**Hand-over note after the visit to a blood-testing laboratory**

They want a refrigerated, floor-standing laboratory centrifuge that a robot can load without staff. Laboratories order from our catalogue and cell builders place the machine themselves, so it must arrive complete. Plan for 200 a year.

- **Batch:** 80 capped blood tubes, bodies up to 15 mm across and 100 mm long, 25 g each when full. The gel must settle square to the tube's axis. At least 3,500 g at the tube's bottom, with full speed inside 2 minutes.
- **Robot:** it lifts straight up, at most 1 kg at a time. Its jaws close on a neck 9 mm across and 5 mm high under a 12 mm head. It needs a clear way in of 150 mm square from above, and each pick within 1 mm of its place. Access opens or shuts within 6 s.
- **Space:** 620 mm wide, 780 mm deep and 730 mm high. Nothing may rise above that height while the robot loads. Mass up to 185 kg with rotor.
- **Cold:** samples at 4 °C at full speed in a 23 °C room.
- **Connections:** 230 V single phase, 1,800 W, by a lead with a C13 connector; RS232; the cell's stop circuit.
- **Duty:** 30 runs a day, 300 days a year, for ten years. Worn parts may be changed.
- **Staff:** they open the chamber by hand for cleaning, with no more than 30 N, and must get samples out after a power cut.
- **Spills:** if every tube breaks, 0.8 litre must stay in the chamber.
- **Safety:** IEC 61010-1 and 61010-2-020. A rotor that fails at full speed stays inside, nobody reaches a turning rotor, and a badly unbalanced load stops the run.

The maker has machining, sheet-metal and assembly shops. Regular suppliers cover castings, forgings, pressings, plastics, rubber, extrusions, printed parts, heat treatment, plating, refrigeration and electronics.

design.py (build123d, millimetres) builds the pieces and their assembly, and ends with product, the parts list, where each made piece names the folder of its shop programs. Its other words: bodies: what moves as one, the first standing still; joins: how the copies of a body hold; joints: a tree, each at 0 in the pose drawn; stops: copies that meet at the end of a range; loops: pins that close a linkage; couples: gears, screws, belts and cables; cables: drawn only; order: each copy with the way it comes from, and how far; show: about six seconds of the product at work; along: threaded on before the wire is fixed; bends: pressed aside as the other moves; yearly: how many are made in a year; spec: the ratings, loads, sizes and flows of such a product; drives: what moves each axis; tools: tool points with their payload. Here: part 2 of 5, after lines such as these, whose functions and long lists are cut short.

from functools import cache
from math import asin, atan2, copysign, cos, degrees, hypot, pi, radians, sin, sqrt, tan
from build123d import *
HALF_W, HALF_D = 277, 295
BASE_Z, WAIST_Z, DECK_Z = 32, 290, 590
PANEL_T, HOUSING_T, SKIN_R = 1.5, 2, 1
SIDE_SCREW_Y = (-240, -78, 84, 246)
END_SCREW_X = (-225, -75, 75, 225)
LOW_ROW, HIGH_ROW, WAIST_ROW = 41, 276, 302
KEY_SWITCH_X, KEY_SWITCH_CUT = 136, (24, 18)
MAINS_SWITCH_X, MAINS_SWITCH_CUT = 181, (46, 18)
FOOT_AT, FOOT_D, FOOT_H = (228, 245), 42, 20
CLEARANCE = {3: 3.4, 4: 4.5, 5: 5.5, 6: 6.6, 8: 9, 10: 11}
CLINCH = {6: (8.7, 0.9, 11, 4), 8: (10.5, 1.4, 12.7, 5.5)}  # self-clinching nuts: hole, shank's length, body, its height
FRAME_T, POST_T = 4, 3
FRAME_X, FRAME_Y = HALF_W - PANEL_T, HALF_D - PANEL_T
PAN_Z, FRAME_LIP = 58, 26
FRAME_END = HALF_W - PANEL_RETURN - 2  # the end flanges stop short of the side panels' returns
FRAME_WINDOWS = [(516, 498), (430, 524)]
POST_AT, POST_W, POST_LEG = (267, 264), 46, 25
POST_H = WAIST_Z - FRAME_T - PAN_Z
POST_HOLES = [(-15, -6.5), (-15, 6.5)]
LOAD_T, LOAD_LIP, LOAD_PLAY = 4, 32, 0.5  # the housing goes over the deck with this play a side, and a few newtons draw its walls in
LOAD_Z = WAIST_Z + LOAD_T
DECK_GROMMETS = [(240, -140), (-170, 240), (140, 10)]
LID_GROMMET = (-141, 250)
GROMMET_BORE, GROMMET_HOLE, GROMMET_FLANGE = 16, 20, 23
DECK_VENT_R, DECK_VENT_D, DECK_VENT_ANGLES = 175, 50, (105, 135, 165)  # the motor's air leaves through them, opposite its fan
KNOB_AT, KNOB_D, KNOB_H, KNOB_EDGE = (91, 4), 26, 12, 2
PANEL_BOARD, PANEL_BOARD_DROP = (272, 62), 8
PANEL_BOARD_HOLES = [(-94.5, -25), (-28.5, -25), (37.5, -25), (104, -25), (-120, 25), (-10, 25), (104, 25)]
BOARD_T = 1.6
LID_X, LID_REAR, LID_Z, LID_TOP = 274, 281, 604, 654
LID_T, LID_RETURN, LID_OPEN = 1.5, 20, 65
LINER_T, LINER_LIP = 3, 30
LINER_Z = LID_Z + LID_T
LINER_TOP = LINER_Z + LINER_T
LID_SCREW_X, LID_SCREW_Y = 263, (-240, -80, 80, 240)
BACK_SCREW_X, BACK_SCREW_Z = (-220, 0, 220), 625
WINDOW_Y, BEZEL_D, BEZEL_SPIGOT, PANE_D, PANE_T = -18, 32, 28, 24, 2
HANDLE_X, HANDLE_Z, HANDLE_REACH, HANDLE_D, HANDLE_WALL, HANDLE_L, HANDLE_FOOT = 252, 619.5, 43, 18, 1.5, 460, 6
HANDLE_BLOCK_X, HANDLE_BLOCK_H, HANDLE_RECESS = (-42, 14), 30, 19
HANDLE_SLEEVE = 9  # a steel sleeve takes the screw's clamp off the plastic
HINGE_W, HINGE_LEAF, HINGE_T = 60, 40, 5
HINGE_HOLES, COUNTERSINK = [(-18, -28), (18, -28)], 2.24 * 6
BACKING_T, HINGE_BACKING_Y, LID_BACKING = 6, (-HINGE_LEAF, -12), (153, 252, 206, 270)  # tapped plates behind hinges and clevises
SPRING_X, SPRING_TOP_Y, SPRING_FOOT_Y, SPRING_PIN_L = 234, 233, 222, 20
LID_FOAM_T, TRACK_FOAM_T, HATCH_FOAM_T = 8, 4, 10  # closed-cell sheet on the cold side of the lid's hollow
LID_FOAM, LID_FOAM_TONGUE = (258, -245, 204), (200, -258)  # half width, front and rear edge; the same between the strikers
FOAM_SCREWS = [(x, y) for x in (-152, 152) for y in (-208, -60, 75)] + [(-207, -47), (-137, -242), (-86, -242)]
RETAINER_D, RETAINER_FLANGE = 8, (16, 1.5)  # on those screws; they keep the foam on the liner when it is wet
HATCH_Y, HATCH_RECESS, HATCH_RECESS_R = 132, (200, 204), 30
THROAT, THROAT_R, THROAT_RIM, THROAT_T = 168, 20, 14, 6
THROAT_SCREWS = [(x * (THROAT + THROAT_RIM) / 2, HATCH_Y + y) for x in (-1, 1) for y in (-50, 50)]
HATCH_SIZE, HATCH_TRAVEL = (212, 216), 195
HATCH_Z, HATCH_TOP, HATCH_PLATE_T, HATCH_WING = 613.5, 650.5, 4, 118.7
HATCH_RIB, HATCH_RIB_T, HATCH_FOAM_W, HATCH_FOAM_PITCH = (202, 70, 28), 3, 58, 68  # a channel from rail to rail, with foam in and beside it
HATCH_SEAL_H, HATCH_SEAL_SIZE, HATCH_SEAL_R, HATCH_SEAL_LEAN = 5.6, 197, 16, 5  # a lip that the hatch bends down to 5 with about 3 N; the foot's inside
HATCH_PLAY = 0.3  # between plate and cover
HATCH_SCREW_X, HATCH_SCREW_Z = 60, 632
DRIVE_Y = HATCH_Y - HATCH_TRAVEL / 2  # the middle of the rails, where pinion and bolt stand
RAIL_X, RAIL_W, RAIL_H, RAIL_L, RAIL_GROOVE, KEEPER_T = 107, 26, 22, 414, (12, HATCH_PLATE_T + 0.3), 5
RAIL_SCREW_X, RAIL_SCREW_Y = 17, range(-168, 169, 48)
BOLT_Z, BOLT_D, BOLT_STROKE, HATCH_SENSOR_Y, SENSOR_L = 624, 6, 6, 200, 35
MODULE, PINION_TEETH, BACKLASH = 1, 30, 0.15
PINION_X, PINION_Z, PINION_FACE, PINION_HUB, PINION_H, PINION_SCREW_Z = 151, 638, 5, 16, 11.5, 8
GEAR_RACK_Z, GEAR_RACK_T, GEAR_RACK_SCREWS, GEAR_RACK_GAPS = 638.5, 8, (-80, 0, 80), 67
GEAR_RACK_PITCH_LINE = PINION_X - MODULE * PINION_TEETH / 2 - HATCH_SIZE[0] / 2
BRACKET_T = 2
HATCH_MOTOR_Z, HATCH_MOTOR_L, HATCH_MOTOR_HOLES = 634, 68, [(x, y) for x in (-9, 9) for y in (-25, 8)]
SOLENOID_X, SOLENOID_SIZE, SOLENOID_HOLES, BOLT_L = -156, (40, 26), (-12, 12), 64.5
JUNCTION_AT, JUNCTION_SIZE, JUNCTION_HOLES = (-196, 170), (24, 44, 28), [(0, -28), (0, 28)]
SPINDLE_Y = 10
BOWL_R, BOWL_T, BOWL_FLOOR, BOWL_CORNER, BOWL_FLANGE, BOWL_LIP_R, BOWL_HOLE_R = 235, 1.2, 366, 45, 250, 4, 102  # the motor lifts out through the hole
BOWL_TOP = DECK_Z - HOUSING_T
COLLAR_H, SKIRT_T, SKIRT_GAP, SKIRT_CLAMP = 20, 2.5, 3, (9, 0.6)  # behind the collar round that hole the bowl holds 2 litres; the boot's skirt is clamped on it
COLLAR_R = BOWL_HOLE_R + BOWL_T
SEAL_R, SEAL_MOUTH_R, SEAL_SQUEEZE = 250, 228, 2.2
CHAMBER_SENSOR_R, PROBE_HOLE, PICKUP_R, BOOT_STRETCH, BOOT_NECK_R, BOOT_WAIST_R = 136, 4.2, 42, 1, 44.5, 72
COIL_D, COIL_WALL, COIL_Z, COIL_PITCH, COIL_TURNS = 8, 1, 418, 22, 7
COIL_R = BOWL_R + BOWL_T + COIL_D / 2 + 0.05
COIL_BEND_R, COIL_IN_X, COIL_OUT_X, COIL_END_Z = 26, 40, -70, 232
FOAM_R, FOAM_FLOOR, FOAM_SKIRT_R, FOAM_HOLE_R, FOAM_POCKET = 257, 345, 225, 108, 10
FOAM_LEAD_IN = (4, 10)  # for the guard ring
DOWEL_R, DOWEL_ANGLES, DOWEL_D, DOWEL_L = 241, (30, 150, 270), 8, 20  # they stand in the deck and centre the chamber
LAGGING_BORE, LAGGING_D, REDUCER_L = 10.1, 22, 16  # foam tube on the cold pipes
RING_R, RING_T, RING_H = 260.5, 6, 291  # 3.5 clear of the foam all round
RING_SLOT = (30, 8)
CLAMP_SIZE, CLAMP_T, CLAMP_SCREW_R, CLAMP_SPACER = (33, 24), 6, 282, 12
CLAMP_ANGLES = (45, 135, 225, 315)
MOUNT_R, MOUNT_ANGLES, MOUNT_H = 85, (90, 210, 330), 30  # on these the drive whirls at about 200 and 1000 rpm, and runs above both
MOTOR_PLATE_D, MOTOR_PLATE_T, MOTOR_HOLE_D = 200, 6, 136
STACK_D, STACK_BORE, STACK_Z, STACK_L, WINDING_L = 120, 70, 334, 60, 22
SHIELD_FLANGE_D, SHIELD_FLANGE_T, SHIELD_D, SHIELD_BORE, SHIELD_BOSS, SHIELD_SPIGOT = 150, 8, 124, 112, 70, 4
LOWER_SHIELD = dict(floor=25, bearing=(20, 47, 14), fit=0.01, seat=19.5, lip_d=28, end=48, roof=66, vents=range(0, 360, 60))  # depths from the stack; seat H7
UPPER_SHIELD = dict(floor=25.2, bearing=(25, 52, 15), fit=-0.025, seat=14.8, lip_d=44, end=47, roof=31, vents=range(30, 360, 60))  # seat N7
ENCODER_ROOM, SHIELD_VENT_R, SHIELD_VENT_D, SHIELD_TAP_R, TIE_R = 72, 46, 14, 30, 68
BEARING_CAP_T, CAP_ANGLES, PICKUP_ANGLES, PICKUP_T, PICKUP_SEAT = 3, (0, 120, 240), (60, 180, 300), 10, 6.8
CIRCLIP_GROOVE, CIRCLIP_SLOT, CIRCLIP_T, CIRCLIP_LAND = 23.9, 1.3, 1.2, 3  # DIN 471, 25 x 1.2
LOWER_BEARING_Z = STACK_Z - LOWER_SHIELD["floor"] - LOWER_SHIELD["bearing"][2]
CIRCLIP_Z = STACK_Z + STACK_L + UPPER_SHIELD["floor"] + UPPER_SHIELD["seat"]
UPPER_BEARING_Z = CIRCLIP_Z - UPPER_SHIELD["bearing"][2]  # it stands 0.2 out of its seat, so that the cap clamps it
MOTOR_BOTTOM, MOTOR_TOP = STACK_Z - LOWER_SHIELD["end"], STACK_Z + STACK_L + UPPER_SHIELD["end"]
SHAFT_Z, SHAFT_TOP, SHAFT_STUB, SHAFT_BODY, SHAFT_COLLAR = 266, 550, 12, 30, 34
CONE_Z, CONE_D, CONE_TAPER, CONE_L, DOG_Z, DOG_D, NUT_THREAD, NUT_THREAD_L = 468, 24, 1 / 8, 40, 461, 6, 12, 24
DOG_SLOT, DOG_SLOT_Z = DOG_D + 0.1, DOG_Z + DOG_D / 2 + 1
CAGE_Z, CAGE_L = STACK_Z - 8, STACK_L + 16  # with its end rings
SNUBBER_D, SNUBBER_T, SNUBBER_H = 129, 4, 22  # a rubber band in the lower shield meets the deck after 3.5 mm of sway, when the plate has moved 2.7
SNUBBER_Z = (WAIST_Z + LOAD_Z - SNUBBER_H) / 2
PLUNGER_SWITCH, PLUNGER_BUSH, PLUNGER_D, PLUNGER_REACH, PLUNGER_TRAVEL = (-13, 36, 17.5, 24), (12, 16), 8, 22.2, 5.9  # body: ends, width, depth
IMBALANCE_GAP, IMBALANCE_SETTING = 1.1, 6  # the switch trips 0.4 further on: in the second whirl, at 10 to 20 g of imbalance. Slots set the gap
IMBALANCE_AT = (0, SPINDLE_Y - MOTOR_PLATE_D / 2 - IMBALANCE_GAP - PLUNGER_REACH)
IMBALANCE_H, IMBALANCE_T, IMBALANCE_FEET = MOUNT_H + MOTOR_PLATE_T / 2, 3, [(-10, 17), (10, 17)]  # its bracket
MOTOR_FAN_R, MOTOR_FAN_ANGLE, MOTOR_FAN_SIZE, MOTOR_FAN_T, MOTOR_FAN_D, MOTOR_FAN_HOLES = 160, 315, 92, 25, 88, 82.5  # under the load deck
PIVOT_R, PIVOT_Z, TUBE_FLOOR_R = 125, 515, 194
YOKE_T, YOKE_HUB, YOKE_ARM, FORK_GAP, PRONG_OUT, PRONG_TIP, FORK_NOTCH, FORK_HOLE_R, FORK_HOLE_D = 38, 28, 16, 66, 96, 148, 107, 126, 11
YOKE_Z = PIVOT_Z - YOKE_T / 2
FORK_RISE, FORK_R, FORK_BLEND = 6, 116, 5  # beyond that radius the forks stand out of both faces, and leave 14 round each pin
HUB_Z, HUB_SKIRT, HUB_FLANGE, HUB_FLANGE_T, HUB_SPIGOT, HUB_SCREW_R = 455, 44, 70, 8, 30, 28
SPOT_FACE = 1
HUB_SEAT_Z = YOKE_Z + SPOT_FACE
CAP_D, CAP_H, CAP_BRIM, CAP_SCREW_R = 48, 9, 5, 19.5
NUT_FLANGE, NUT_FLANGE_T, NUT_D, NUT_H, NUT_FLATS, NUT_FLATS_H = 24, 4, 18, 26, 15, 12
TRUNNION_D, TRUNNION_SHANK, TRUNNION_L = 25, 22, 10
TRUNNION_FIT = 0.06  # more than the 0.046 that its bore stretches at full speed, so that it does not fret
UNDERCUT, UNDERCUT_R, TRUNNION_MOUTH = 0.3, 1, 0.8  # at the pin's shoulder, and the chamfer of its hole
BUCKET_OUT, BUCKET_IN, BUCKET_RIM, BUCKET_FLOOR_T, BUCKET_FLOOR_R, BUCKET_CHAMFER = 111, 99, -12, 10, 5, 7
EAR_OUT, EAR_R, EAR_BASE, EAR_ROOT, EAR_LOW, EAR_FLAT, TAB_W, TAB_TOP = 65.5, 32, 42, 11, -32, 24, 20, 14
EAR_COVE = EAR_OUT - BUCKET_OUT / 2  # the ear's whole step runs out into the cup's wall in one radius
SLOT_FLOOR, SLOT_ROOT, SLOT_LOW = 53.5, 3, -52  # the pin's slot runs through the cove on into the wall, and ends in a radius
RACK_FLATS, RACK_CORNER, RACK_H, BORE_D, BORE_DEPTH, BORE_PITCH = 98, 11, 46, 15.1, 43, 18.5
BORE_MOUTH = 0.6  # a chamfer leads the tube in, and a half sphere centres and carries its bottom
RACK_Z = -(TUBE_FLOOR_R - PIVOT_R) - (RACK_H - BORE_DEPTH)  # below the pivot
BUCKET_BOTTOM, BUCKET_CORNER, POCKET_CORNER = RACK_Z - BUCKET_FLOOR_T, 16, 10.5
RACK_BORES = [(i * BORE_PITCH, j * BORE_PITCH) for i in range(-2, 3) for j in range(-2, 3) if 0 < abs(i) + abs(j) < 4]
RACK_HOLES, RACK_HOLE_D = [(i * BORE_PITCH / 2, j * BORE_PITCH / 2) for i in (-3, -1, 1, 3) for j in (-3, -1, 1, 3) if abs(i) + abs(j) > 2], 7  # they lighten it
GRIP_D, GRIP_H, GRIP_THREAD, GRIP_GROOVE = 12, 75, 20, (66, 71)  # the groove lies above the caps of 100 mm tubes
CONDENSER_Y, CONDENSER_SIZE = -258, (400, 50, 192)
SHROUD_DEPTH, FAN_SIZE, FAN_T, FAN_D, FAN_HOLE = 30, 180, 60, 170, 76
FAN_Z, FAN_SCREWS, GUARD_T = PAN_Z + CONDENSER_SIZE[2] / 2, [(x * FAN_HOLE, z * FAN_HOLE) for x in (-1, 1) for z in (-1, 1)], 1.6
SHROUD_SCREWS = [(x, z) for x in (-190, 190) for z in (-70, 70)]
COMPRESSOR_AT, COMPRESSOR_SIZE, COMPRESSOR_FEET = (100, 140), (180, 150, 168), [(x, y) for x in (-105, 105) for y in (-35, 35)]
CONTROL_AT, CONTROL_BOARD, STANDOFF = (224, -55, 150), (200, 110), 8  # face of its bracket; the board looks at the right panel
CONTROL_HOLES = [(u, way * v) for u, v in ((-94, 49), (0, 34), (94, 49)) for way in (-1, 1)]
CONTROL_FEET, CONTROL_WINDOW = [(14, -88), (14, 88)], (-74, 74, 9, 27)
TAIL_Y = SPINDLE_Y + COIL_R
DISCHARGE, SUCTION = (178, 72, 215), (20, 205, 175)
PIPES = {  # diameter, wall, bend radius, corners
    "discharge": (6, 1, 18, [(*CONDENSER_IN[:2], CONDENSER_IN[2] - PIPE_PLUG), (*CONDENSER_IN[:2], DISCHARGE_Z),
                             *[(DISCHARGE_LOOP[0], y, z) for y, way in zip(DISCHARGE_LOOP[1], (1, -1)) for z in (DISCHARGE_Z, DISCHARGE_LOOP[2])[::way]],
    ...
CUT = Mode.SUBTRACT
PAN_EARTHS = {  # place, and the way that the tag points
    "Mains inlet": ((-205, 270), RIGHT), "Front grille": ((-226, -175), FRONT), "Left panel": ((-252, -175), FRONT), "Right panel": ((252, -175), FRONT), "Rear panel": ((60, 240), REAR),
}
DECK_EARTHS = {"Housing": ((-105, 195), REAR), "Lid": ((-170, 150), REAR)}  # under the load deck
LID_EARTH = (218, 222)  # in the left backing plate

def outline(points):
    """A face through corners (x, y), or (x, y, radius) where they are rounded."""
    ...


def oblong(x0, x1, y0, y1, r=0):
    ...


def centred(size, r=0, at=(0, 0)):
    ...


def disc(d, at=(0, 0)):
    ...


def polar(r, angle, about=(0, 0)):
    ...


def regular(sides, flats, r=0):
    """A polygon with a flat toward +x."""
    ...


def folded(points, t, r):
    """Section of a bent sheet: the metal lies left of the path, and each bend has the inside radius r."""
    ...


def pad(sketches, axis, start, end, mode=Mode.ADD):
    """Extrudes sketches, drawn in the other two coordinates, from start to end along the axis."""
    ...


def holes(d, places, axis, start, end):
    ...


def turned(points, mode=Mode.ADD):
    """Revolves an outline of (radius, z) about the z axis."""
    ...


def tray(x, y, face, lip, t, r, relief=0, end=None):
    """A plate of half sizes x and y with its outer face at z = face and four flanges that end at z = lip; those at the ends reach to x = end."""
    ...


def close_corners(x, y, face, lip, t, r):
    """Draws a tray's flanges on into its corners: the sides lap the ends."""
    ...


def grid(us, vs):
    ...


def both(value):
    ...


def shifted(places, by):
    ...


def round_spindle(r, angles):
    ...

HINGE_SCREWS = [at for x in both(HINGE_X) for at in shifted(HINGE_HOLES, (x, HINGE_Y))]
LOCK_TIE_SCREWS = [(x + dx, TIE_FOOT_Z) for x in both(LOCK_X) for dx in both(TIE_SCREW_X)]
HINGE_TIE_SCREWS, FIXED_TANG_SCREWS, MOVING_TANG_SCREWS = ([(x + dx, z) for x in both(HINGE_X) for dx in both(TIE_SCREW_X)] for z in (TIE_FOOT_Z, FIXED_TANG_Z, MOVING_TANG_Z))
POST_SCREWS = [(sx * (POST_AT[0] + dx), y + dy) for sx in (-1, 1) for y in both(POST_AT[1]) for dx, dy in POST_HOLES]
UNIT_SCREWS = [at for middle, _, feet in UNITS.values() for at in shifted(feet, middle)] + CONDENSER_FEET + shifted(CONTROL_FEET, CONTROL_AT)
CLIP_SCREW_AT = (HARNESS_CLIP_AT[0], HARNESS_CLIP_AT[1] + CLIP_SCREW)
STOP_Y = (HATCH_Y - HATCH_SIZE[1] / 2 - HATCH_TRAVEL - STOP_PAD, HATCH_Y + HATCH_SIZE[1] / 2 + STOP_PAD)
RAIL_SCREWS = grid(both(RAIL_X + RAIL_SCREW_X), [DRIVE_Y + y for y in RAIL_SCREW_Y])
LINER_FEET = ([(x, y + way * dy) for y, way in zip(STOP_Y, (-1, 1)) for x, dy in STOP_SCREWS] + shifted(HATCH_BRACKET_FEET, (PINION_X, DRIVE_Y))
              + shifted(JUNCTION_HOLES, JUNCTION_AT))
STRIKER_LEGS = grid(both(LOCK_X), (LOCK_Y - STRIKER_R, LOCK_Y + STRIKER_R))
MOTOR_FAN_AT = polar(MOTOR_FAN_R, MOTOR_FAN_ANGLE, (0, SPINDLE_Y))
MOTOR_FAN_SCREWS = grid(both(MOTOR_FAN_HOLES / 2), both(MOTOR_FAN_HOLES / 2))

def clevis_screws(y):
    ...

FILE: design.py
def make_hatch_cover():
    x, y, low = HATCH_SIZE[0] / 2, HATCH_SIZE[1] / 2, HATCH_PLATE_T
    with BuildPart() as cover:
        tray(x, y, HATCH_TOP - HATCH_Z, low, LID_T, SKIN_R)
        close_corners(x, y, HATCH_TOP - HATCH_Z, low, LID_T, SKIN_R)
        holes(CLEARANCE[3], grid(both(HATCH_SCREW_X), [HATCH_SCREW_Z - HATCH_Z]), "Y", -y, y)
        holes(CLEARANCE[4], grid(GEAR_RACK_SCREWS, [GEAR_RACK_Z + GEAR_RACK_T / 2 - HATCH_Z]), "X", 0, x)
        holes(BOLT_D + 2, grid(both(HATCH_TRAVEL / 2), [BOLT_Z - HATCH_Z]), "X", -x, 0)  # bolted shut or open
    return cover.part


def handle_block_side():
    nose = HANDLE_REACH + 12.5
    return outline([(0, -HANDLE_BLOCK_H / 2), (0, HANDLE_BLOCK_H / 2), (-nose, 12, 11.5), (-nose, -12, 11.5)])


def handle_block_plan():
    inner, outer = HANDLE_BLOCK_X
    return outline([(-32, 0), (-32, -14, 10), (inner, -30), (inner, -57), (-13.5, -57), (outer, -HANDLE_FOOT, 4), (outer, 0)])


def handle_recess():  # open at its side, where the wall would run out to a feather edge
    return (disc(HANDLE_RECESS) + oblong(0, HANDLE_RECESS + 4, *both(6.5))).face()


def make_handle_block():
    """The screw's axis is y; the tube leaves toward -x."""
    with BuildPart() as block:
        pad(handle_block_side(), "X", *HANDLE_BLOCK_X)
        pad(handle_block_plan(), "Z", *both(HANDLE_BLOCK_H / 2), Mode.INTERSECT)
        pad(handle_recess(), "Y", -2 * HANDLE_REACH, -HANDLE_FOOT, CUT)
        holes(HANDLE_SLEEVE + 0.1, [(0, 0)], "Y", -HANDLE_FOOT, 0)
        holes(HANDLE_D + 0.1, [(-HANDLE_REACH, 0)], "X", HANDLE_BLOCK_X[0], HANDLE_L / 2 - HANDLE_X)
    return block.part


def make_handle_tube():
    with BuildPart() as tube:
        pad(disc(HANDLE_D), "X", -HANDLE_L / 2, HANDLE_L / 2)
        holes(HANDLE_D - 2 * HANDLE_WALL, [(0, 0)], "X", -HANDLE_L / 2, HANDLE_L / 2)
    return tube.part


def bezel_profile():
    """Outside and bore, (radius, z), both from the top."""
    r, pane = BEZEL_SPIGOT / 2, PANE_D / 2 + 0.1
    return [(BEZEL_D / 2 - 0.6, 1.2), (BEZEL_D / 2, 0.6), (BEZEL_D / 2, 0), (r, 0), (r, -2)], [(pane, 1.2), (pane, -1), (pane - 1.1, -1), (pane - 1.1, -2)]


def make_window_bezel():
    outside, bore = bezel_profile()
    with BuildPart() as bezel:
        turned(outside + bore[::-1])
    return bezel.part


def make_window_pane():
    with BuildPart() as pane:
        pad(disc(PANE_D), "Z", 0, PANE_T)
    return pane.part


# ---------------------------------------------------------------- frame
def make_base_pan():
    under = PAN_Z - FRAME_T
    with BuildPart() as pan:
        tray(FRAME_X, FRAME_Y, PAN_Z, BASE_Z, FRAME_T, FRAME_T, relief=FRAME_T, end=FRAME_END)
        holes(4, grid(SIDE_SCREW_Y, [LOW_ROW]), "X", -HALF_W, HALF_W)
        holes(4, grid(END_SCREW_X, [LOW_ROW]), "Y", -HALF_D, HALF_D)
        holes(CLEARANCE[10], grid(both(FOOT_AT[0]), both(FOOT_AT[1])), "Z", under, PAN_Z)
        holes(CLEARANCE[6], POST_SCREWS + shifted(COMPRESSOR_FEET, COMPRESSOR_AT), "Z", under, PAN_Z)
        holes(4, UNIT_SCREWS + [at for at, _ in PAN_EARTHS.values()], "Z", under, PAN_Z)
    return pan.part


def make_post():
    bend = 2 * POST_T + 2
    with BuildPart() as post:
        pad(folded([(-POST_LEG, -POST_W / 2), (0, -POST_W / 2), (0, POST_W / 2), (-POST_LEG, POST_W / 2)], POST_T, POST_T), "Z", bend, POST_H - bend)
        pad(folded([(-POST_LEG, 0), (0, 0), (0, POST_H), (-POST_LEG, POST_H)], POST_T, POST_T), "Y", bend - POST_W / 2, POST_W / 2 - bend)
        holes(CLINCH[6][0], POST_HOLES, "Z", 0, POST_H)
    return post.part


def make_top_frame():
    with BuildPart() as frame:
        tray(FRAME_X, FRAME_Y, WAIST_Z, WAIST_Z - FRAME_LIP, FRAME_T, FRAME_T, relief=FRAME_T, end=FRAME_END)
        for size in FRAME_WINDOWS:
            pad(centred(size, 6), "Z", WAIST_Z - FRAME_T, WAIST_Z, CUT)
        pad(oblong(KEY_SWITCH_X - 18, MAINS_SWITCH_X + 29, -HALF_D, 3 * FRAME_T - FRAME_Y), "Z", 0, WAIST_Z, CUT)  # clears the switches
        holes(4, grid(SIDE_SCREW_Y, [HIGH_ROW]), "X", -HALF_W, HALF_W)
        holes(4, grid(END_SCREW_X, [HIGH_ROW]), "Y", -HALF_D, HALF_D)
        holes(CLEARANCE[6], POST_SCREWS, "Z", WAIST_Z - FRAME_T, WAIST_Z)
    return frame.part


def make_load_deck():
    inset = HOUSING_T + LOAD_PLAY
    with BuildPart() as deck:
        tray(HALF_W - inset, HALF_D - inset, WAIST_Z, WAIST_Z + LOAD_LIP, LOAD_T, LOAD_T, relief=4)
        holes(4, grid(SIDE_SCREW_Y, [WAIST_ROW]), "X", -HALF_W, HALF_W)
        holes(4, grid(END_SCREW_X, [WAIST_ROW]), "Y", 0, HALF_D)
        holes(CLEARANCE[8], HINGE_TIE_SCREWS, "Y", 0, HALF_D)
        holes(CLEARANCE[8], LOCK_TIE_SCREWS, "Y", -HALF_D, 0)
        for d, places in ((MOTOR_HOLE_D, [(0, SPINDLE_Y)]), (CLEARANCE[8], round_spindle(MOUNT_R, MOUNT_ANGLES)), (CLINCH[8][0], round_spindle(CLAMP_SCREW_R, CLAMP_ANGLES)),
                          (CLEARANCE[6], POST_SCREWS), (CLEARANCE[5], clevis_screws(SPRING_FOOT_Y)), (MOTOR_FAN_D, [MOTOR_FAN_AT]), (DOWEL_D, round_spindle(DOWEL_R, DOWEL_ANGLES)),
                          (4, [at for at, _ in DECK_EARTHS.values()] + [CLIP_SCREW_AT] + shifted(MOTOR_FAN_SCREWS, MOTOR_FAN_AT)),
                          (GROMMET_HOLE, DECK_GROMMETS), (16, grid((COIL_IN_X, COIL_OUT_X), [TAIL_Y])), (DECK_VENT_D, round_spindle(DECK_VENT_R, DECK_VENT_ANGLES))):
            holes(d, places, "Z", WAIST_Z, LOAD_Z)
        pad([centred((4, 4 + IMBALANCE_SETTING), 2, at) for at in shifted(IMBALANCE_FEET, IMBALANCE_AT)], "Z", WAIST_Z, LOAD_Z, CUT)
    return deck.part


def make_fan_shroud():
    """A hat section between the condenser's face at y = 0 and the fan."""
    x, z, brim, bend = CONDENSER_SIZE[0] / 2, CONDENSER_SIZE[2] / 2, 20, SKIN_R + PANEL_T
    with BuildPart() as shroud:
        pad(folded([(-x, 0), (brim + PANEL_T - x, 0), (brim + PANEL_T - x, SHROUD_DEPTH - PANEL_T), (x - brim - PANEL_T, SHROUD_DEPTH - PANEL_T), (x - brim - PANEL_T, 0), (x, 0)], PANEL_T, SKIN_R), "Z", bend - z, z - bend)
        pad(folded([(1, -z), (SHROUD_DEPTH, -z), (SHROUD_DEPTH, z), (1, z)], PANEL_T, SKIN_R), "X", brim + 5 - x, x - brim - 5)
        holes(FAN_D, [(0, 0)], "Y", 0, SHROUD_DEPTH)
        holes(CLEARANCE[4], FAN_SCREWS + SHROUD_SCREWS, "Y", 0, SHROUD_DEPTH)
    return shroud.part


def make_board_bracket():
    """Its face toward the board lies at x = 0, its foot on z = 0."""
    half, height = CONTROL_BOARD[0] / 2 + 4, CONTROL_AT[2] - PAN_Z
    with BuildPart() as bracket:
        pad(folded([(-BRACKET_T, height + CONTROL_BOARD[1] / 2 + 4), (-BRACKET_T, 0), (22, 0)], BRACKET_T, BRACKET_T), "Y", -half, half)
        holes(4.2, shifted(CONTROL_HOLES, (0, height)), "X", -BRACKET_T, 0)  # M3 clinch standoffs
        pad(oblong(*CONTROL_WINDOW, 6), "X", -BRACKET_T, 0, CUT)  # for the lower leads
        holes(CLEARANCE[4], CONTROL_FEET, "Z", 0, BRACKET_T)
    return bracket.part


def make_control_board():
    with BuildPart() as board:
        pad(centred(CONTROL_BOARD), "Z", 0, BOARD_T)
        holes(3.2, CONTROL_HOLES, "Z", 0, BOARD_T)
    return board.part


def make_panel_board():
    with BuildPart() as board:
        pad(centred(PANEL_BOARD), "Z", 0, BOARD_T)
        holes(3.2, PANEL_BOARD_HOLES, "Z", 0, BOARD_T)
        holes(2.6, shifted(grid([0], both(5.6)), KNOB_AT), "Z", 0, BOARD_T)  # lugs of the EC11 encoder
    return board.part


def bent_tube(d, wall, r, corners):
    with BuildPart() as tube:
        with BuildLine() as path:
            FilletPolyline(*corners, radius=r)
        with BuildSketch(Plane(origin=corners[0], z_dir=Vector(corners[1]) - Vector(corners[0]))):
            Circle(d / 2)
            if wall:
                Circle(d / 2 - wall, mode=CUT)
        sweep(path=path.wire())
    return tube.part


def make_discharge_pipe():
    return bent_tube(*PIPES["discharge"])


def make_suction_pipe():
    return bent_tube(*PIPES["suction"])


def make_capillary():
    return bent_tube(*PIPES["capillary"])


def make_suction_lagging():  # from the compressor to the deck
    _, _, r, corners = PIPES["suction"]
    return bent_tube(LAGGING_D, (LAGGING_D - LAGGING_BORE) / 2, r, [SUCTION, *corners[1:-1], (COIL_OUT_X, TAIL_Y, WAIST_Z)])


def make_inlet_lagging():  # a half shell, from the deck down over the reducing socket
    with BuildPart() as shell:
        revolve(Plane.XZ * oblong(LAGGING_BORE / 2, LAGGING_D / 2, COIL_END_Z - REDUCER_L - WAIST_Z, 0), Axis.Z, 180)
    return shell.part


# ---------------------------------------------------------------- chamber; z is the product's, the axis the spindle's
def bowl_inside():
    return [(BOWL_HOLE_R, BOWL_FLOOR), (BOWL_R, BOWL_FLOOR, BOWL_CORNER), (BOWL_R, BOWL_TOP, BOWL_LIP_R + BOWL_T), (BOWL_FLANGE, BOWL_TOP)]


def make_bowl():
    with BuildPart() as bowl:
        turned(bowl_inside() + [(BOWL_FLANGE, BOWL_TOP - BOWL_T), (BOWL_R + BOWL_T, BOWL_TOP - BOWL_T, BOWL_LIP_R),
                                (BOWL_R + BOWL_T, BOWL_FLOOR - BOWL_T, BOWL_CORNER + BOWL_T), (BOWL_HOLE_R, BOWL_FLOOR - BOWL_T)])
        holes(PROBE_HOLE, [(CHAMBER_SENSOR_R, 0)], "Z", BOWL_FLOOR - BOWL_T, BOWL_FLOOR)
    return bowl.part


def make_bowl_collar():  # rolled from strip, and TIG welded tight to the floor
    with BuildPart() as collar:
        turned([(BOWL_HOLE_R, 0), (COLLAR_R, 0), (COLLAR_R, COLLAR_H), (BOWL_HOLE_R, COLLAR_H)])
    return collar.part


def coil_tails():
    """Corners of the inlet and of the outlet, each from its free end."""
    top = COIL_Z + COIL_PITCH * COIL_TURNS
    return ([(COIL_IN_X, COIL_R, COIL_END_Z), (COIL_IN_X, COIL_R, COIL_Z), (0, COIL_R, COIL_Z)],
            [(COIL_OUT_X, COIL_R, COIL_END_Z), (COIL_OUT_X, COIL_R, top), (0, COIL_R, top)])


def coil_half(upper):
    """Half of the turns, with the inlet or the outlet; each half is one length of tube."""
    tail = coil_tails()[upper]
    with BuildPart() as coil:
        with BuildLine() as path:
            FilletPolyline(*tail, radius=COIL_BEND_R)
            start, half_turn = Location((0, 0, tail[-1][2]), (0, 180 * upper, 0)), Edge.make_helix(COIL_PITCH, COIL_PITCH / 2, COIL_R)
            add([start * Location((0, 0, k * COIL_PITCH / 2), (0, 0, 90 + 180 * k)) * half_turn for k in range(COIL_TURNS)])
        with BuildSketch(Plane(origin=tail[0], z_dir=(0, 0, 1))):
            Circle(COIL_D / 2)
            Circle(COIL_D / 2 - COIL_WALL, mode=CUT)
        sweep(path=path.wire())
    return coil.part


def make_lower_coil():
    return coil_half(False)


def make_upper_coil():
    return coil_half(True)


def coil_room():
    """What the coil takes of the foam, with the solder between it and the bowl, and its two tails."""
    r, wall = COIL_D / 2 + 0.1, BOWL_R + BOWL_T / 2
    section = Plane.XZ * outline([(wall, -r), (COIL_R + r, -r, r), (COIL_R + r, r, r), (wall, r)])
    half_turn = Solid.sweep(section, Wire([Edge.make_helix(COIL_PITCH, COIL_PITCH / 2, COIL_R)]), is_frenet=True)
    turns = [Location((0, 0, COIL_Z + k * COIL_PITCH / 2), (0, 0, 90 + 180 * k)) * half_turn for k in range(2 * COIL_TURNS)]
    return turns + [bent_tube(2 * r + 0.4, 0, COIL_BEND_R, [*tail[:2], (copysign(1, -tail[0][0]), *tail[2][1:])]) for tail in coil_tails()]


def foam_form():
    floor, wall, top = BOWL_FLOOR - BOWL_T, BOWL_R + BOWL_T, BOWL_TOP - BOWL_T
    with BuildPart() as form:
        turned([(FOAM_HOLE_R, FOAM_FLOOR), (FOAM_SKIRT_R, FOAM_FLOOR, 10), (FOAM_SKIRT_R + 2, LOAD_Z), (FOAM_R, LOAD_Z), (FOAM_R, top - FOAM_LEAD_IN[1]), (FOAM_R - FOAM_LEAD_IN[0], top),
                (wall, top, BOWL_LIP_R), (wall, floor, BOWL_CORNER + BOWL_T), (FOAM_HOLE_R, floor)])
        holes(FOAM_POCKET, [(CHAMBER_SENSOR_R, 0)], "Z", FOAM_FLOOR, floor)
        holes(DOWEL_D + 0.5, [polar(DOWEL_R, a) for a in DOWEL_ANGLES], "Z", LOAD_Z, WAIST_Z + DOWEL_L + 2)
    return form.part


def make_foam_jacket():  # foamed in place round bowl and coil, so that no air reaches them
    with BuildPart() as jacket:
        add(foam_form())
        for room in coil_room():
            add(room, mode=CUT)
    return jacket.part

def make_guard_ring():  # rolled and welded; the seam is ground flush inside, and the ring rolled again, round within 3
    with BuildPart() as ring:
        turned([(RING_R, 0), (RING_R + RING_T, 0), (RING_R + RING_T, RING_H), (RING_R, RING_H)])
        with Locations((0, 0, CLAMP_SPACER + RING_SLOT[1] / 2)), PolarLocations(RING_R, len(CLAMP_ANGLES), CLAMP_ANGLES[0]):
            Box(4 * RING_T, *RING_SLOT, mode=CUT)
    return ring.part


def make_ring_clamp():  # its tongue lies in a slot of the guard ring, which can shift in a crash
    tip = RING_R + 1 - CLAMP_SCREW_R
    with BuildPart() as clamp:
        pad(oblong(tip, tip + CLAMP_SIZE[0], *both(CLAMP_SIZE[1] / 2), 4), "Z", 0, CLAMP_T)
        holes(CLEARANCE[8], [(0, 0)], "Z", 0, CLAMP_T)
    return clamp.part


def make_rim_seal():
    """It stands on the deck at z = 0; the skirt is tight in the bowl, and the shut lid presses the lip down."""
    lip = LINER_Z - DECK_Z + SEAL_SQUEEZE
    with BuildPart() as seal:
        turned([(BOWL_R - 2, -14), (BOWL_R, -14), (BOWL_R + 0.6, -12), (BOWL_R + 0.6, -5), (BOWL_R + 0.8, -3), (BOWL_R + 0.8, -HOUSING_T), (BOWL_R, -HOUSING_T), (BOWL_R, 0), (SEAL_R, 0), (SEAL_R, 2),
                (SEAL_R - 8, 2.6, 2), (SEAL_R - 5, lip), (SEAL_R - 7, lip), (SEAL_R - 10.2, 2.8, 2), (SEAL_MOUTH_R, 2.4, 2), (SEAL_MOUTH_R, 0), (BOWL_R - 2, 0, 1.5)])
    return seal.part


def boot_inside():
    r, z, skirt = BOWL_HOLE_R, BOWL_FLOOR, COLLAR_R - BOOT_STRETCH
    waist = [(BOOT_WAIST_R - 2.3, z + 64.8, 5.5), (BOOT_WAIST_R - 0.3, z + 44.1, 6.5)]
    return [(PICKUP_R - BOOT_STRETCH, MOTOR_TOP + 9), (PICKUP_R - BOOT_STRETCH, MOTOR_TOP - 5.2, 4), *waist, (r - 4.5, z + 40.2, 5.5), (r - 4, z + COLLAR_H), (skirt, z + COLLAR_H), (skirt, z + SKIRT_GAP)]


def make_motor_boot():  # neck and skirt are stretched over pickup and collar
    neck, r, z, skirt = BOOT_NECK_R, BOWL_HOLE_R, BOWL_FLOOR, COLLAR_R + SKIRT_T
    with BuildPart() as boot:
        turned([(skirt, z + SKIRT_GAP), (skirt, z + COLLAR_H + SKIRT_T, 2), (r - 1.5, z + COLLAR_H + SKIRT_T, 1.5),
                (r - 2, z + 42, 8), (BOOT_WAIST_R + 2, z + 46, 4), (BOOT_WAIST_R, z + 67, 8), (neck, MOTOR_TOP - 3, 2), (neck, MOTOR_TOP + 9)] + boot_inside())
    return boot.part


# ---------------------------------------------------------------- spindle motor
def shield_profile(size):
    """Outside and bore, (radius, z), both from the rim. The bearing's boss stands out of the roof, or is sunk in it."""
    floor, seat_r, roof, end = size["floor"], (size["bearing"][1] + size["fit"]) / 2, size["roof"], size["end"]
    rim, stop, flange = -SHIELD_SPIGOT, floor + size["seat"], SHIELD_FLANGE_T - SHIELD_SPIGOT
    boss = [(SHIELD_BOSS / 2, roof), (SHIELD_BOSS / 2, end - 0.5), (SHIELD_BOSS / 2 - 0.5, end)] if end > roof else [(ENCODER_ROOM / 2, roof), (ENCODER_ROOM / 2, end)]
    outside = [(SHIELD_FLANGE_D / 2, rim), (SHIELD_FLANGE_D / 2, flange), (SHIELD_D / 2, flange), (SHIELD_D / 2, roof - 1), (SHIELD_D / 2 - 1, roof), *boss]
    bore = [(STACK_D / 2 + 0.52, rim), (STACK_D / 2 + 0.02, rim + 0.5), (STACK_D / 2 + 0.02, 0), (SHIELD_BORE / 2, 0), (SHIELD_BORE / 2, floor),
            (seat_r + 0.5, floor), (seat_r, floor + 0.5), (seat_r, stop), (size["lip_d"] / 2, stop), (size["lip_d"] / 2, end)]
    return outside, bore


def end_shield(size):
    """The face that bears on the stack lies at z = 0, the bearing above it."""
    outside, bore = shield_profile(size)
    with BuildPart() as shield:
        turned(outside + bore[::-1])
        holes(CLEARANCE[6], [polar(TIE_R, a) for a in CLAMP_ANGLES], "Z", -SHIELD_SPIGOT, size["end"])
        holes(SHIELD_VENT_D, [polar(SHIELD_VENT_R, a) for a in size["vents"]], "Z", 0, size["roof"])
    return shield.part


def snubber_section():
    r = SNUBBER_D / 2
    return [(r - SNUBBER_T, 0), (r, 0), (r, SNUBBER_H), (r - SNUBBER_T, SNUBBER_H)]


def make_snubber():
    with BuildPart() as snubber:
        turned(snubber_section())
    return snubber.part


def make_lower_shield():  # of solid iron: its weight under the mounts keeps the second whirl at a low speed
    with BuildPart() as shield:
        add(end_shield(LOWER_SHIELD))
        turned([(r, STACK_Z - SNUBBER_Z - z) for r, z in snubber_section()], CUT)
        holes(3, grid([0], both(SHIELD_TAP_R)), "Z", LOWER_SHIELD["end"] - 9, LOWER_SHIELD["end"])
    return shield.part


def make_upper_shield():
    with BuildPart() as shield:
        add(end_shield(UPPER_SHIELD))
        holes(3, [polar(SHIELD_TAP_R, a) for a in CAP_ANGLES], "Z", 0, UPPER_SHIELD["floor"] + 9)
        holes(3, [polar(SHIELD_TAP_R, a) for a in PICKUP_ANGLES], "Z", UPPER_SHIELD["end"] - 9, UPPER_SHIELD["end"])
    return shield.part


def make_bearing_cap():  # it clamps the upper bearing in its shield before that goes on the shaft
    with BuildPart() as cap:
        pad(disc(SHIELD_BOSS + 2), "Z", 0, BEARING_CAP_T)
        holes(UPPER_SHIELD["lip_d"], [(0, 0)], "Z", 0, BEARING_CAP_T)
        holes(CLEARANCE[3], [polar(SHIELD_TAP_R, a) for a in CAP_ANGLES], "Z", 0, BEARING_CAP_T)
    return cap.part


def make_motor_plate():
    with BuildPart() as plate:
        pad(disc(MOTOR_PLATE_D), "Z", 0, MOTOR_PLATE_T)
        holes(SHIELD_D + 0.6, [(0, 0)], "Z", 0, MOTOR_PLATE_T)
        holes(CLEARANCE[8], [polar(MOUNT_R, a) for a in MOUNT_ANGLES], "Z", 0, MOTOR_PLATE_T)
        holes(6, [polar(TIE_R, a) for a in CLAMP_ANGLES], "Z", 0, MOTOR_PLATE_T)
    return plate.part


def cone_r(z):
    return (CONE_D - (z - CONE_Z) * CONE_TAPER) / 2


def shaft_profile():
    """(radius, z) from the encoder's stub to the thread; the bearing seats are k5, the cage is shrunk on."""
    stub, body, collar, thread = SHAFT_STUB / 2 - 0.025, SHAFT_BODY / 2, SHAFT_COLLAR / 2, NUT_THREAD / 2
    low, high = LOWER_SHIELD["bearing"][0] / 2 + 0.004, UPPER_SHIELD["bearing"][0] / 2 + 0.004
    low_end, high_end = LOWER_BEARING_Z + LOWER_SHIELD["bearing"][2], CIRCLIP_Z + CIRCLIP_LAND
    cage_end, cone_end = CAGE_Z + CAGE_L, CONE_Z + CONE_L - 2
    return [(stub - 0.5, SHAFT_Z), (stub, SHAFT_Z + 0.5), (stub, LOWER_BEARING_Z - 0.5), (low - 0.5, LOWER_BEARING_Z - 0.5), (low, LOWER_BEARING_Z), (low, low_end),
            (low + 3, low_end), (low + 3, CAGE_Z - 8), (collar, CAGE_Z - 8), (collar, CAGE_Z), (body + 0.015, CAGE_Z), (body + 0.015, cage_end), (body - 0.5, cage_end + 1),
            (body - 0.5, UPPER_BEARING_Z), (high, UPPER_BEARING_Z), (high, high_end), (CONE_D / 2, high_end + 1), (CONE_D / 2, CONE_Z), (cone_r(cone_end), cone_end),
            (thread, cone_end), (thread, SHAFT_TOP - 1.2), (thread - 1.2, SHAFT_TOP)]


def make_shaft():  # balanced with its cage to G 1, on the end rings
    with BuildPart() as shaft:
        turned([(0, SHAFT_Z)] + shaft_profile() + [(0, SHAFT_TOP)])
        holes(DOG_D, [(0, DOG_Z)], "X", -CONE_D, CONE_D)
        turned([(r, CIRCLIP_Z + z) for r, z in ((CIRCLIP_GROOVE / 2, 0), (SHAFT_BODY, 0), (SHAFT_BODY, CIRCLIP_SLOT), (CIRCLIP_GROOVE / 2, CIRCLIP_SLOT))], CUT)
    return shaft.part


def make_imbalance_bracket():
    """The switch's bush goes through its upright from y = 0; its foot is screwed from under the deck, through slots."""
    with BuildPart() as bracket:
        pad(folded([(0, IMBALANCE_H + 12), (0, 0), (25, 0)], IMBALANCE_T, IMBALANCE_T), "X", -17, 17)
        holes(3, IMBALANCE_FEET, "Z", 0, IMBALANCE_T)
        holes(PLUNGER_BUSH[0] + 0.5, [(0, IMBALANCE_H)], "Y", 0, IMBALANCE_T)
    return bracket.part


# ---------------------------------------------------------------- rotor
def yoke_corners():
    offset = YOKE_ARM / sqrt(2)
    side = [(YOKE_HUB, YOKE_HUB - offset, 14), (FORK_GAP + offset, FORK_GAP, 30), (PRONG_TIP, FORK_GAP, 3), (PRONG_TIP, PRONG_OUT, 7), (FORK_NOTCH + 13, PRONG_OUT, 10)]
    arm = side + [(FORK_NOTCH - 5, FORK_NOTCH - 5, 22)] + [(y, x, r) for x, y, r in side[::-1]]
    corners = []
    for _ in range(4):
        corners, arm = corners + arm, [(-y, x, r) for x, y, r in arm]
    return corners


def yoke_body(stock=0, to_grind=0):
    """Thin arms between thick forks. The casting has stock to mill on outline and arms, and stock to grind on the forks."""
    plan, rise = outline(yoke_corners()), FORK_RISE + to_grind
    with BuildPart() as body:
        pad(offset(plan, stock, mode=Mode.PRIVATE).face() if stock else plan, "Z", -rise, YOKE_T + rise)
        for face, way in ((0, -1), (YOKE_T, 1)):
            arm, clear = face + way * stock, face + way * (rise + stock)
            turned([(0, arm), (FORK_R - stock, arm, FORK_BLEND), (FORK_R - stock, clear), (0, clear)], CUT)
        holes(FORK_HOLE_D, [polar(FORK_HOLE_R, a) for a in CLAMP_ANGLES], "Z", -rise, YOKE_T + rise)
    return body.part


def make_yoke():
    """400 MPa at the pins' bores, 230 elsewhere. Machined all over and crack tested; then balanced on its hub to G 2.5 by countersinking the holes in the forks, and proof spun."""
    with BuildPart() as yoke:
        add(yoke_body())
        holes(HUB_SPIGOT + 0.03, [(0, 0)], "Z", 0, YOKE_T)
        holes(HUB_FLANGE + 2, [(0, 0)], "Z", 0, SPOT_FACE)
        holes(5, [polar(HUB_SCREW_R, a) for a in CLAMP_ANGLES], "Z", 0, 14)
        holes(3, [polar(CAP_SCREW_R, a) for a in CLAMP_ANGLES], "Z", YOKE_T - 9, YOKE_T)
        for axis in "XY":
            holes(TRUNNION_SHANK, grid(both(PIVOT_R), [YOKE_T / 2]), axis, -PRONG_TIP, PRONG_TIP)
        mouths = [e for e in yoke.edges().filter_by(GeomType.CIRCLE) if e.is_closed and abs(min(abs(e.arc_center.X), abs(e.arc_center.Y)) - FORK_GAP) < 0.01]
        chamfer(mouths, TRUNNION_MOUTH)
    return yoke.part


def hub_profile():
    """Outside and bore, (radius, z), both from the lower end."""
    top, flange, cone_end, skirt = YOKE_Z + YOKE_T, HUB_SEAT_Z - HUB_FLANGE_T, CONE_Z + CONE_L, HUB_SKIRT / 2 - 0.04
    outside = [(skirt - 0.5, HUB_Z), (skirt, HUB_Z + 0.5), (skirt, flange), (HUB_FLANGE / 2, flange), (HUB_FLANGE / 2, HUB_SEAT_Z),
               (HUB_SPIGOT / 2, HUB_SEAT_Z), (HUB_SPIGOT / 2, top - 0.5), (HUB_SPIGOT / 2 - 0.5, top)]
    bore = [(CONE_D / 2 + 1.5, HUB_Z), (CONE_D / 2 + 0.5, HUB_Z + 1), (CONE_D / 2 + 0.5, CONE_Z - 1), (CONE_D / 2, CONE_Z), (cone_r(cone_end), cone_end), (9, cone_end + 0.5), (9, top)]
    return outside, bore


def make_rotor_hub():
    outside, bore = hub_profile()
    with BuildPart() as hub:
        turned(outside + bore[::-1])
        pad(oblong(-HUB_SKIRT, HUB_SKIRT, *both(DOG_SLOT / 2)), "Z", HUB_Z, DOG_SLOT_Z, CUT)  # for the shaft's cross pin
        holes(CLEARANCE[5], [polar(HUB_SCREW_R, a) for a in CLAMP_ANGLES], "Z", HUB_SEAT_Z - HUB_FLANGE_T, HUB_SEAT_Z)
    return hub.part


def cap_profile():
    """Outside and bore, (radius, z), both from the underside."""
    room, neck = NUT_FLANGE / 2 + 1, NUT_D / 2 + 0.5
    return ([(CAP_D / 2, 0), (CAP_D / 2, CAP_BRIM - 1), (CAP_D / 2 - 1, CAP_BRIM), (16, CAP_BRIM), (14, CAP_H)],
            [(room, 0), (room, NUT_FLANGE_T + 1), (neck, NUT_FLANGE_T + 1), (neck, CAP_H)])


def make_rotor_cap():
    """It holds the nut captive, so that unscrewing lifts the rotor off its cone."""
    outside, bore = cap_profile()
    with BuildPart() as cap:
        turned(outside + bore[::-1])
        holes(CLEARANCE[3], [polar(CAP_SCREW_R, a) for a in CLAMP_ANGLES], "Z", 0, CAP_H)
    return cap.part


def nut_profile():
    return [(NUT_D / 2 - 1, NUT_H), (NUT_D / 2, NUT_H - 1), (NUT_D / 2, NUT_FLANGE_T), (NUT_FLANGE / 2, NUT_FLANGE_T), (NUT_FLANGE / 2, 0)]


def make_rotor_nut():
    with BuildPart() as nut:
        turned([(NUT_THREAD / 2, 0), (NUT_THREAD / 2, NUT_H)] + nut_profile())
        pad([oblong(s * NUT_FLATS / 2, s * NUT_D, *both(NUT_D)) for s in (-1, 1)], "Z", NUT_H - NUT_FLATS_H, NUT_H, CUT)  # spanner flats
    return nut.part


def trunnion_profile():
    r, journal, length = (TRUNNION_SHANK + TRUNNION_FIT) / 2, TRUNNION_D / 2, PRONG_OUT - FORK_GAP - 0.5
    neck, run_out = r - UNDERCUT, -2.5 * UNDERCUT_R
    return [(r - 0.6, -length), (r, 1 - length), (r, run_out - UNDERCUT), (neck, run_out, UNDERCUT_R), (neck, 0, UNDERCUT_R), (journal, 0), (journal, TRUNNION_L - 0.8), (journal - 0.8, TRUNNION_L)]


def make_trunnion_pin():
    """The journal stands on z = 0; the shank below it is pressed into the fork, wet with a compound that seals the bare bore."""
    profile = trunnion_profile()
    with BuildPart() as pin:
        turned([(0, profile[0][1])] + profile + [(0, TRUNNION_L)])
    return pin.part


def bucket_plan(grow=0):
    """The octagon, drawn out along y to carry the ears."""
    half, flat = BUCKET_OUT / 2 + grow, (BUCKET_OUT / 2 + grow) * tan(radians(22.5))
    quarter = [(half, flat, BUCKET_CORNER + grow), (EAR_FLAT + grow / 2, EAR_OUT + grow, 8 + grow)]
    side = quarter + [(-x, y, r) for x, y, r in quarter[::-1]]
    return outline(side + [(-x, -y, r) for x, y, r in side])


def above_ear():
    """What is cut away over an ear, seen from the side, (x, z)."""
    half, top = BUCKET_OUT / 2 + 1, EAR_R + 1
    return outline([(-half, BUCKET_RIM), (-EAR_BASE, BUCKET_RIM, EAR_ROOT), (-16, EAR_R, 18), (16, EAR_R, 18), (EAR_BASE, BUCKET_RIM, EAR_ROOT), (half, BUCKET_RIM), (half, top), (-half, top)])


def pin_slot():
    r = TRUNNION_D / 2 + 0.05
    return oblong(-r, r, SLOT_LOW, r, r)


def pin_pocket():
    with BuildPart() as pocket:
        pad(pin_slot(), "Y", SLOT_FLOOR, EAR_OUT)
        fillet(pocket.faces().sort_by(Axis.Y)[0].edges(), SLOT_ROOT)
    return pocket.part


def make_bucket():
    """It hangs from its pivot, the y axis; +x points away from the spindle. At full speed it bears 185 MPa of tension in the coves under the ears, and 230 at most; shot peened."""
    half = BUCKET_OUT / 2
    with BuildPart() as bucket:
        pad(regular(8, BUCKET_OUT, BUCKET_CORNER), "Z", BUCKET_BOTTOM, EAR_LOW)
        chamfer(bucket.faces().sort_by(Axis.Z)[0].edges(), BUCKET_CHAMFER)
        pad(disc(2 * BUCKET_OUT), "Z", EAR_LOW, EAR_R)
        fillet(bucket.faces().filter_by(Plane.XY).sort_by(Axis.Z)[1].inner_wires()[0].edges(), EAR_COVE)
        pad(bucket_plan(), "Z", BUCKET_BOTTOM, EAR_R, Mode.INTERSECT)
        pad(regular(8, BUCKET_IN, POCKET_CORNER), "Z", RACK_Z, EAR_R, CUT)
        fillet(bucket.faces().filter_by(Plane.XY).sort_by(Axis.Z)[1].edges(), BUCKET_FLOOR_R)
        for y in (-1, 1):
            pad(above_ear(), "Y", y * TAB_W / 2, y * EAR_OUT, CUT)
        with PolarLocations(0, 2):
            add(pin_pocket(), mode=CUT)
        pad(outline([(-half, BUCKET_RIM), (0, BUCKET_RIM), (0, TAB_TOP), (half, TAB_TOP), (half, EAR_R), (-half, EAR_R)]), "Y", *both(TAB_W / 2), CUT)
    return bucket.part


def tube_bore():
    r, floor = BORE_D / 2, RACK_H - BORE_DEPTH
    with BuildPart() as bore:
        turned([(0, floor), (r, floor, r), (r, RACK_H - BORE_MOUTH), (r + BORE_MOUTH, RACK_H), (0, RACK_H)])
    return bore.part


def make_rack():
    with BuildPart() as rack:
        pad(regular(8, RACK_FLATS, RACK_CORNER), "Z", 0, RACK_H)
        fillet(rack.faces().sort_by(Axis.Z)[0].edges(), BUCKET_FLOOR_R)
        with Locations(*RACK_BORES):
            add(tube_bore(), mode=CUT)
        holes(RACK_HOLE_D, RACK_HOLES, "Z", RACK_H - BORE_DEPTH, RACK_H)
        holes(8, [(0, 0)], "Z", RACK_H - GRIP_THREAD - 5, RACK_H)
    return rack.part


def grip_profile():
    r, (low, high) = GRIP_D / 2, GRIP_GROOVE
    return [(3, -GRIP_THREAD), (4, 1 - GRIP_THREAD), (4, -3), (3.2, -3), (3.2, 0), (r, 0), (r, low), (r - 1.5, low), (r - 1.5, high), (r, high), (r, GRIP_H - 1.5), (r - 1.5, GRIP_H)]


def make_grip_post():
    """The robot's gripper closes in its groove."""
    with BuildPart() as post:
        turned([(0, -GRIP_THREAD)] + grip_profile() + [(0, GRIP_H)])
    return post.part


# ---------------------------------------------------------------- lid and hatch
def make_lid_liner():
    half, front, rear = LID_X - 3, LID_T - HALF_D, LID_REAR - LID_T
    with BuildPart() as liner:
        pad(folded([(front, LINER_Z + LINER_LIP), (front, LINER_Z), (rear, LINER_Z), (rear, LINER_Z + LINER_LIP)], LINER_T, LINER_T + 1), "X", -half, half)
        pad(centred((THROAT, THROAT), THROAT_R, (0, HATCH_Y)), "Z", LINER_Z, LINER_TOP, CUT)
        for d, places in ((BEZEL_SPIGOT + 0.2, [(0, WINDOW_Y)]), (GROMMET_HOLE, [LID_GROMMET]), (CLEARANCE[4], THROAT_SCREWS + FOAM_SCREWS),
                          (CLEARANCE[3], shifted(grid(SOLENOID_HOLES, [0]), (SOLENOID_X, DRIVE_Y))), (CLEARANCE[6], HINGE_SCREWS + RAIL_SCREWS + STRIKER_LEGS),
                          (CLEARANCE[5], clevis_screws(SPRING_TOP_Y)), (3, LINER_FEET + grid(both(LID_SCREW_X), LID_SCREW_Y))):
            holes(d, places, "Z", LINER_Z, LINER_TOP)
        holes(CLINCH[6][0], grid(both(HANDLE_X), [HANDLE_Z]), "Y", front, 0)
        holes(3, grid(BACK_SCREW_X, [BACK_SCREW_Z]), "Y", 0, rear)
        holes(CLINCH[8][0], MOVING_TANG_SCREWS, "Y", 0, rear)
    return liner.part


def make_lid_backing():  # it spreads the loads of hinge and gas spring over the liner
    with BuildPart() as plate:
        pad(oblong(*LID_BACKING, 4), "Z", 0, BACKING_T)
        for d, places in ((6, HINGE_SCREWS[2:]), (CLEARANCE[5], clevis_screws(SPRING_TOP_Y)[2:]), (4, [LID_EARTH])):
            holes(d, places, "Z", 0, BACKING_T)
    return plate.part


def make_hinge_backing():  # the nut plate of the fixed leaf
    with BuildPart() as plate:
        pad(oblong(*both(HINGE_W / 2), *HINGE_BACKING_Y, 4), "Z", 0, BACKING_T)
        holes(6, HINGE_HOLES, "Z", 0, BACKING_T)
    return plate.part


def make_lid_foam():
    """It lies round the hatch's track, with notches for bolt, junction and hatch motor."""
    (half, front, rear), track = LID_FOAM, RAIL_X + RAIL_W + 1
    notches = [oblong(-track, track, STOP_Y[0] - 22, rear), oblong(SOLENOID_X - 22, 0, DRIVE_Y - 15, DRIVE_Y + 15), oblong(0, PINION_X + 42, DRIVE_Y - HATCH_MOTOR_L - 2, DRIVE_Y + 18),
               oblong(JUNCTION_AT[0] - 14, JUNCTION_AT[0] + 14, JUNCTION_AT[1] - 36, rear)]
    with BuildPart() as foam:
        pad(oblong(-half, half, front, rear, 5), "Z", 0, LID_FOAM_T)
        pad(oblong(*both(LID_FOAM_TONGUE[0]), LID_FOAM_TONGUE[1], 0, 5), "Z", 0, LID_FOAM_T)
        pad(notches, "Z", 0, LID_FOAM_T, CUT)
        holes(RETAINER_D + 1, FOAM_SCREWS, "Z", 0, LID_FOAM_T)
    return foam.part


def make_track_foam():  # the open hatch slides over it
    with BuildPart() as foam:
        pad(oblong(*both(RAIL_X - 1), STOP_Y[0] + 1, HATCH_Y - HATCH_SEAL_SIZE / 2 - 6, 3), "Z", 0, TRACK_FOAM_T)
        holes(BEZEL_D, [(0, WINDOW_Y)], "Z", 0, TRACK_FOAM_T)
    return foam.part


def make_hatch_foam():
    with BuildPart() as foam:
        pad(centred((HATCH_SIZE[0] - 12, HATCH_FOAM_W), 3), "Z", 0, HATCH_FOAM_T)
    return foam.part


def make_hatch_frame():
    with BuildPart() as frame:
        pad(centred([THROAT + 2 * THROAT_RIM] * 2, THROAT_R + THROAT_RIM), "Z", 0, THROAT_T)
        pad(centred((THROAT, THROAT), THROAT_R), "Z", 0, THROAT_T, CUT)
        holes(4, shifted(THROAT_SCREWS, (0, -HATCH_Y)), "Z", 0, THROAT_T)
    return frame.part


def make_hatch_seal():
    """A foot that is bonded to the liner, and a lip that leans toward the throat."""
    x, foot = HATCH_SEAL_SIZE / 2, 2
    tip = x - HATCH_SEAL_LEAN
    section = [(x, 0), (x + 4.5, 0), (x + 4.5, foot), (x + 2.4, foot), (tip + 1.4, HATCH_SEAL_H), (tip, HATCH_SEAL_H), (x, foot)]
    with BuildPart() as seal:
        sweep(Plane.XZ * outline(section), centred([HATCH_SEAL_SIZE] * 2, HATCH_SEAL_R).outer_wire())
    return seal.part


def make_hatch_plate():  # its wings run in the rails
    y, t = HATCH_SIZE[1] / 2 - LID_T - HATCH_PLAY, HATCH_PLATE_T
    with BuildPart() as plate:
        pad(folded([(-y, 27), (-y, 0), (y, 0), (y, 27)], t, t + 1), "X", *both(HATCH_SIZE[0] / 2 - 6))
        pad(oblong(*both(HATCH_WING), *both(y - 2 * t - 3), 3), "Z", 0, t)
        holes(3, grid(both(HATCH_SCREW_X), [HATCH_SCREW_Z - HATCH_Z]), "Y", -y, y)
    return plate.part


def make_hatch_rib():  # TIG welded along both legs; with it the plate bears 36 kN at its middle before it folds
    length, width, height = HATCH_RIB
    with BuildPart() as rib:
        pad(folded([(width / 2, 0), (width / 2, height), (-width / 2, height), (-width / 2, 0)], HATCH_RIB_T, HATCH_RIB_T + 1), "X", *both(length / 2))
    return rib.part


def make_hatch_rail():
    """The face toward the hatch lies at x = 0."""
    groove = HATCH_Z - LINER_TOP
    with BuildPart() as rail:
        pad(oblong(0, RAIL_W, *both(RAIL_L / 2)), "Z", 0, RAIL_H)
        pad(oblong(0, RAIL_GROOVE[0], groove, groove + RAIL_GROOVE[1]), "Y", *both(RAIL_L / 2), CUT)
        holes(CLEARANCE[6], grid([RAIL_SCREW_X], RAIL_SCREW_Y), "Z", 0, RAIL_H)
        holes(BOLT_D + 0.5, [(0, BOLT_Z - LINER_TOP)], "X", 0, RAIL_W)
        holes(8, grid(both(HATCH_SENSOR_Y), [BOLT_Z - LINER_TOP]), "X", 0, RAIL_W)  # M8 x 1 for the sensors
    return rail.part


def make_rail_keeper():  # bolted through the rail to the liner, the pair holds the hatch down with 30 kN
    with BuildPart() as keeper:
        pad(oblong(0, RAIL_W, *both(RAIL_L / 2), 2), "Z", 0, KEEPER_T)
        holes(6, grid([RAIL_SCREW_X], RAIL_SCREW_Y), "Z", 0, KEEPER_T)
    return keeper.part


def make_gear_rack():
    """Its back lies at x = 0, a gap at each whole pitch from its middle."""
    pitch, flank, line = pi * MODULE, tan(radians(20)), GEAR_RACK_PITCH_LINE
    root, mouth = pitch / 4 + BACKLASH / 2 - 1.25 * MODULE * flank, pitch / 4 + BACKLASH / 2 + MODULE * flank
    teeth = [corner for k in range(-(GEAR_RACK_GAPS // 2), GEAR_RACK_GAPS // 2 + 1) for y in [k * pitch]
             for corner in ((line + MODULE, y - mouth), (line - 1.25 * MODULE, y - root), (line - 1.25 * MODULE, y + root), (line + MODULE, y + mouth))]
    end = GEAR_RACK_GAPS * pitch / 2
    with BuildPart() as rack:
        pad(outline([(0, -end), (line + MODULE, -end)] + teeth + [(line + MODULE, end), (0, end)]), "Z", 0, GEAR_RACK_T)
        holes(4, grid(GEAR_RACK_SCREWS, [GEAR_RACK_T / 2]), "X", 0, 14)
    return rack.part


def involute_gear(teeth):
    """A tooth points along +x."""
    r, pressure = MODULE * teeth / 2, radians(20)
    base, tip, root = r * cos(pressure), r + MODULE, r - 1.25 * MODULE

    def flank(radius):
        roll = sqrt(max(radius / base, 1) ** 2 - 1)
        return degrees((pi * MODULE / 2 - BACKLASH) / (2 * r) + tan(pressure) - pressure - roll + atan2(roll, 1))

    edges = []
    for k in range(teeth):
        a, step = k * 360 / teeth, 360 / teeth
        up, down = ([polar(radius, a + s * flank(radius)) for radius in (root, r, tip)] for s in (-1, 1))
        edges += [Edge.make_three_point_arc(*up), Edge.make_line(up[-1], down[-1]), Edge.make_three_point_arc(*down[::-1]), Edge.make_line(down[0], polar(root, a + step - flank(root)))]
    return Face(Wire(edges))


def make_pinion():
    with BuildPart() as pinion:
        pad(involute_gear(PINION_TEETH), "Z", 0, PINION_FACE)
        pad(disc(PINION_HUB), "Z", PINION_FACE, PINION_H)
        holes(6, [(0, 0)], "Z", 0, PINION_H)
        holes(3, [(0, PINION_SCREW_Z)], "X", 0, PINION_HUB)  # M3 set screw
    return pinion.part
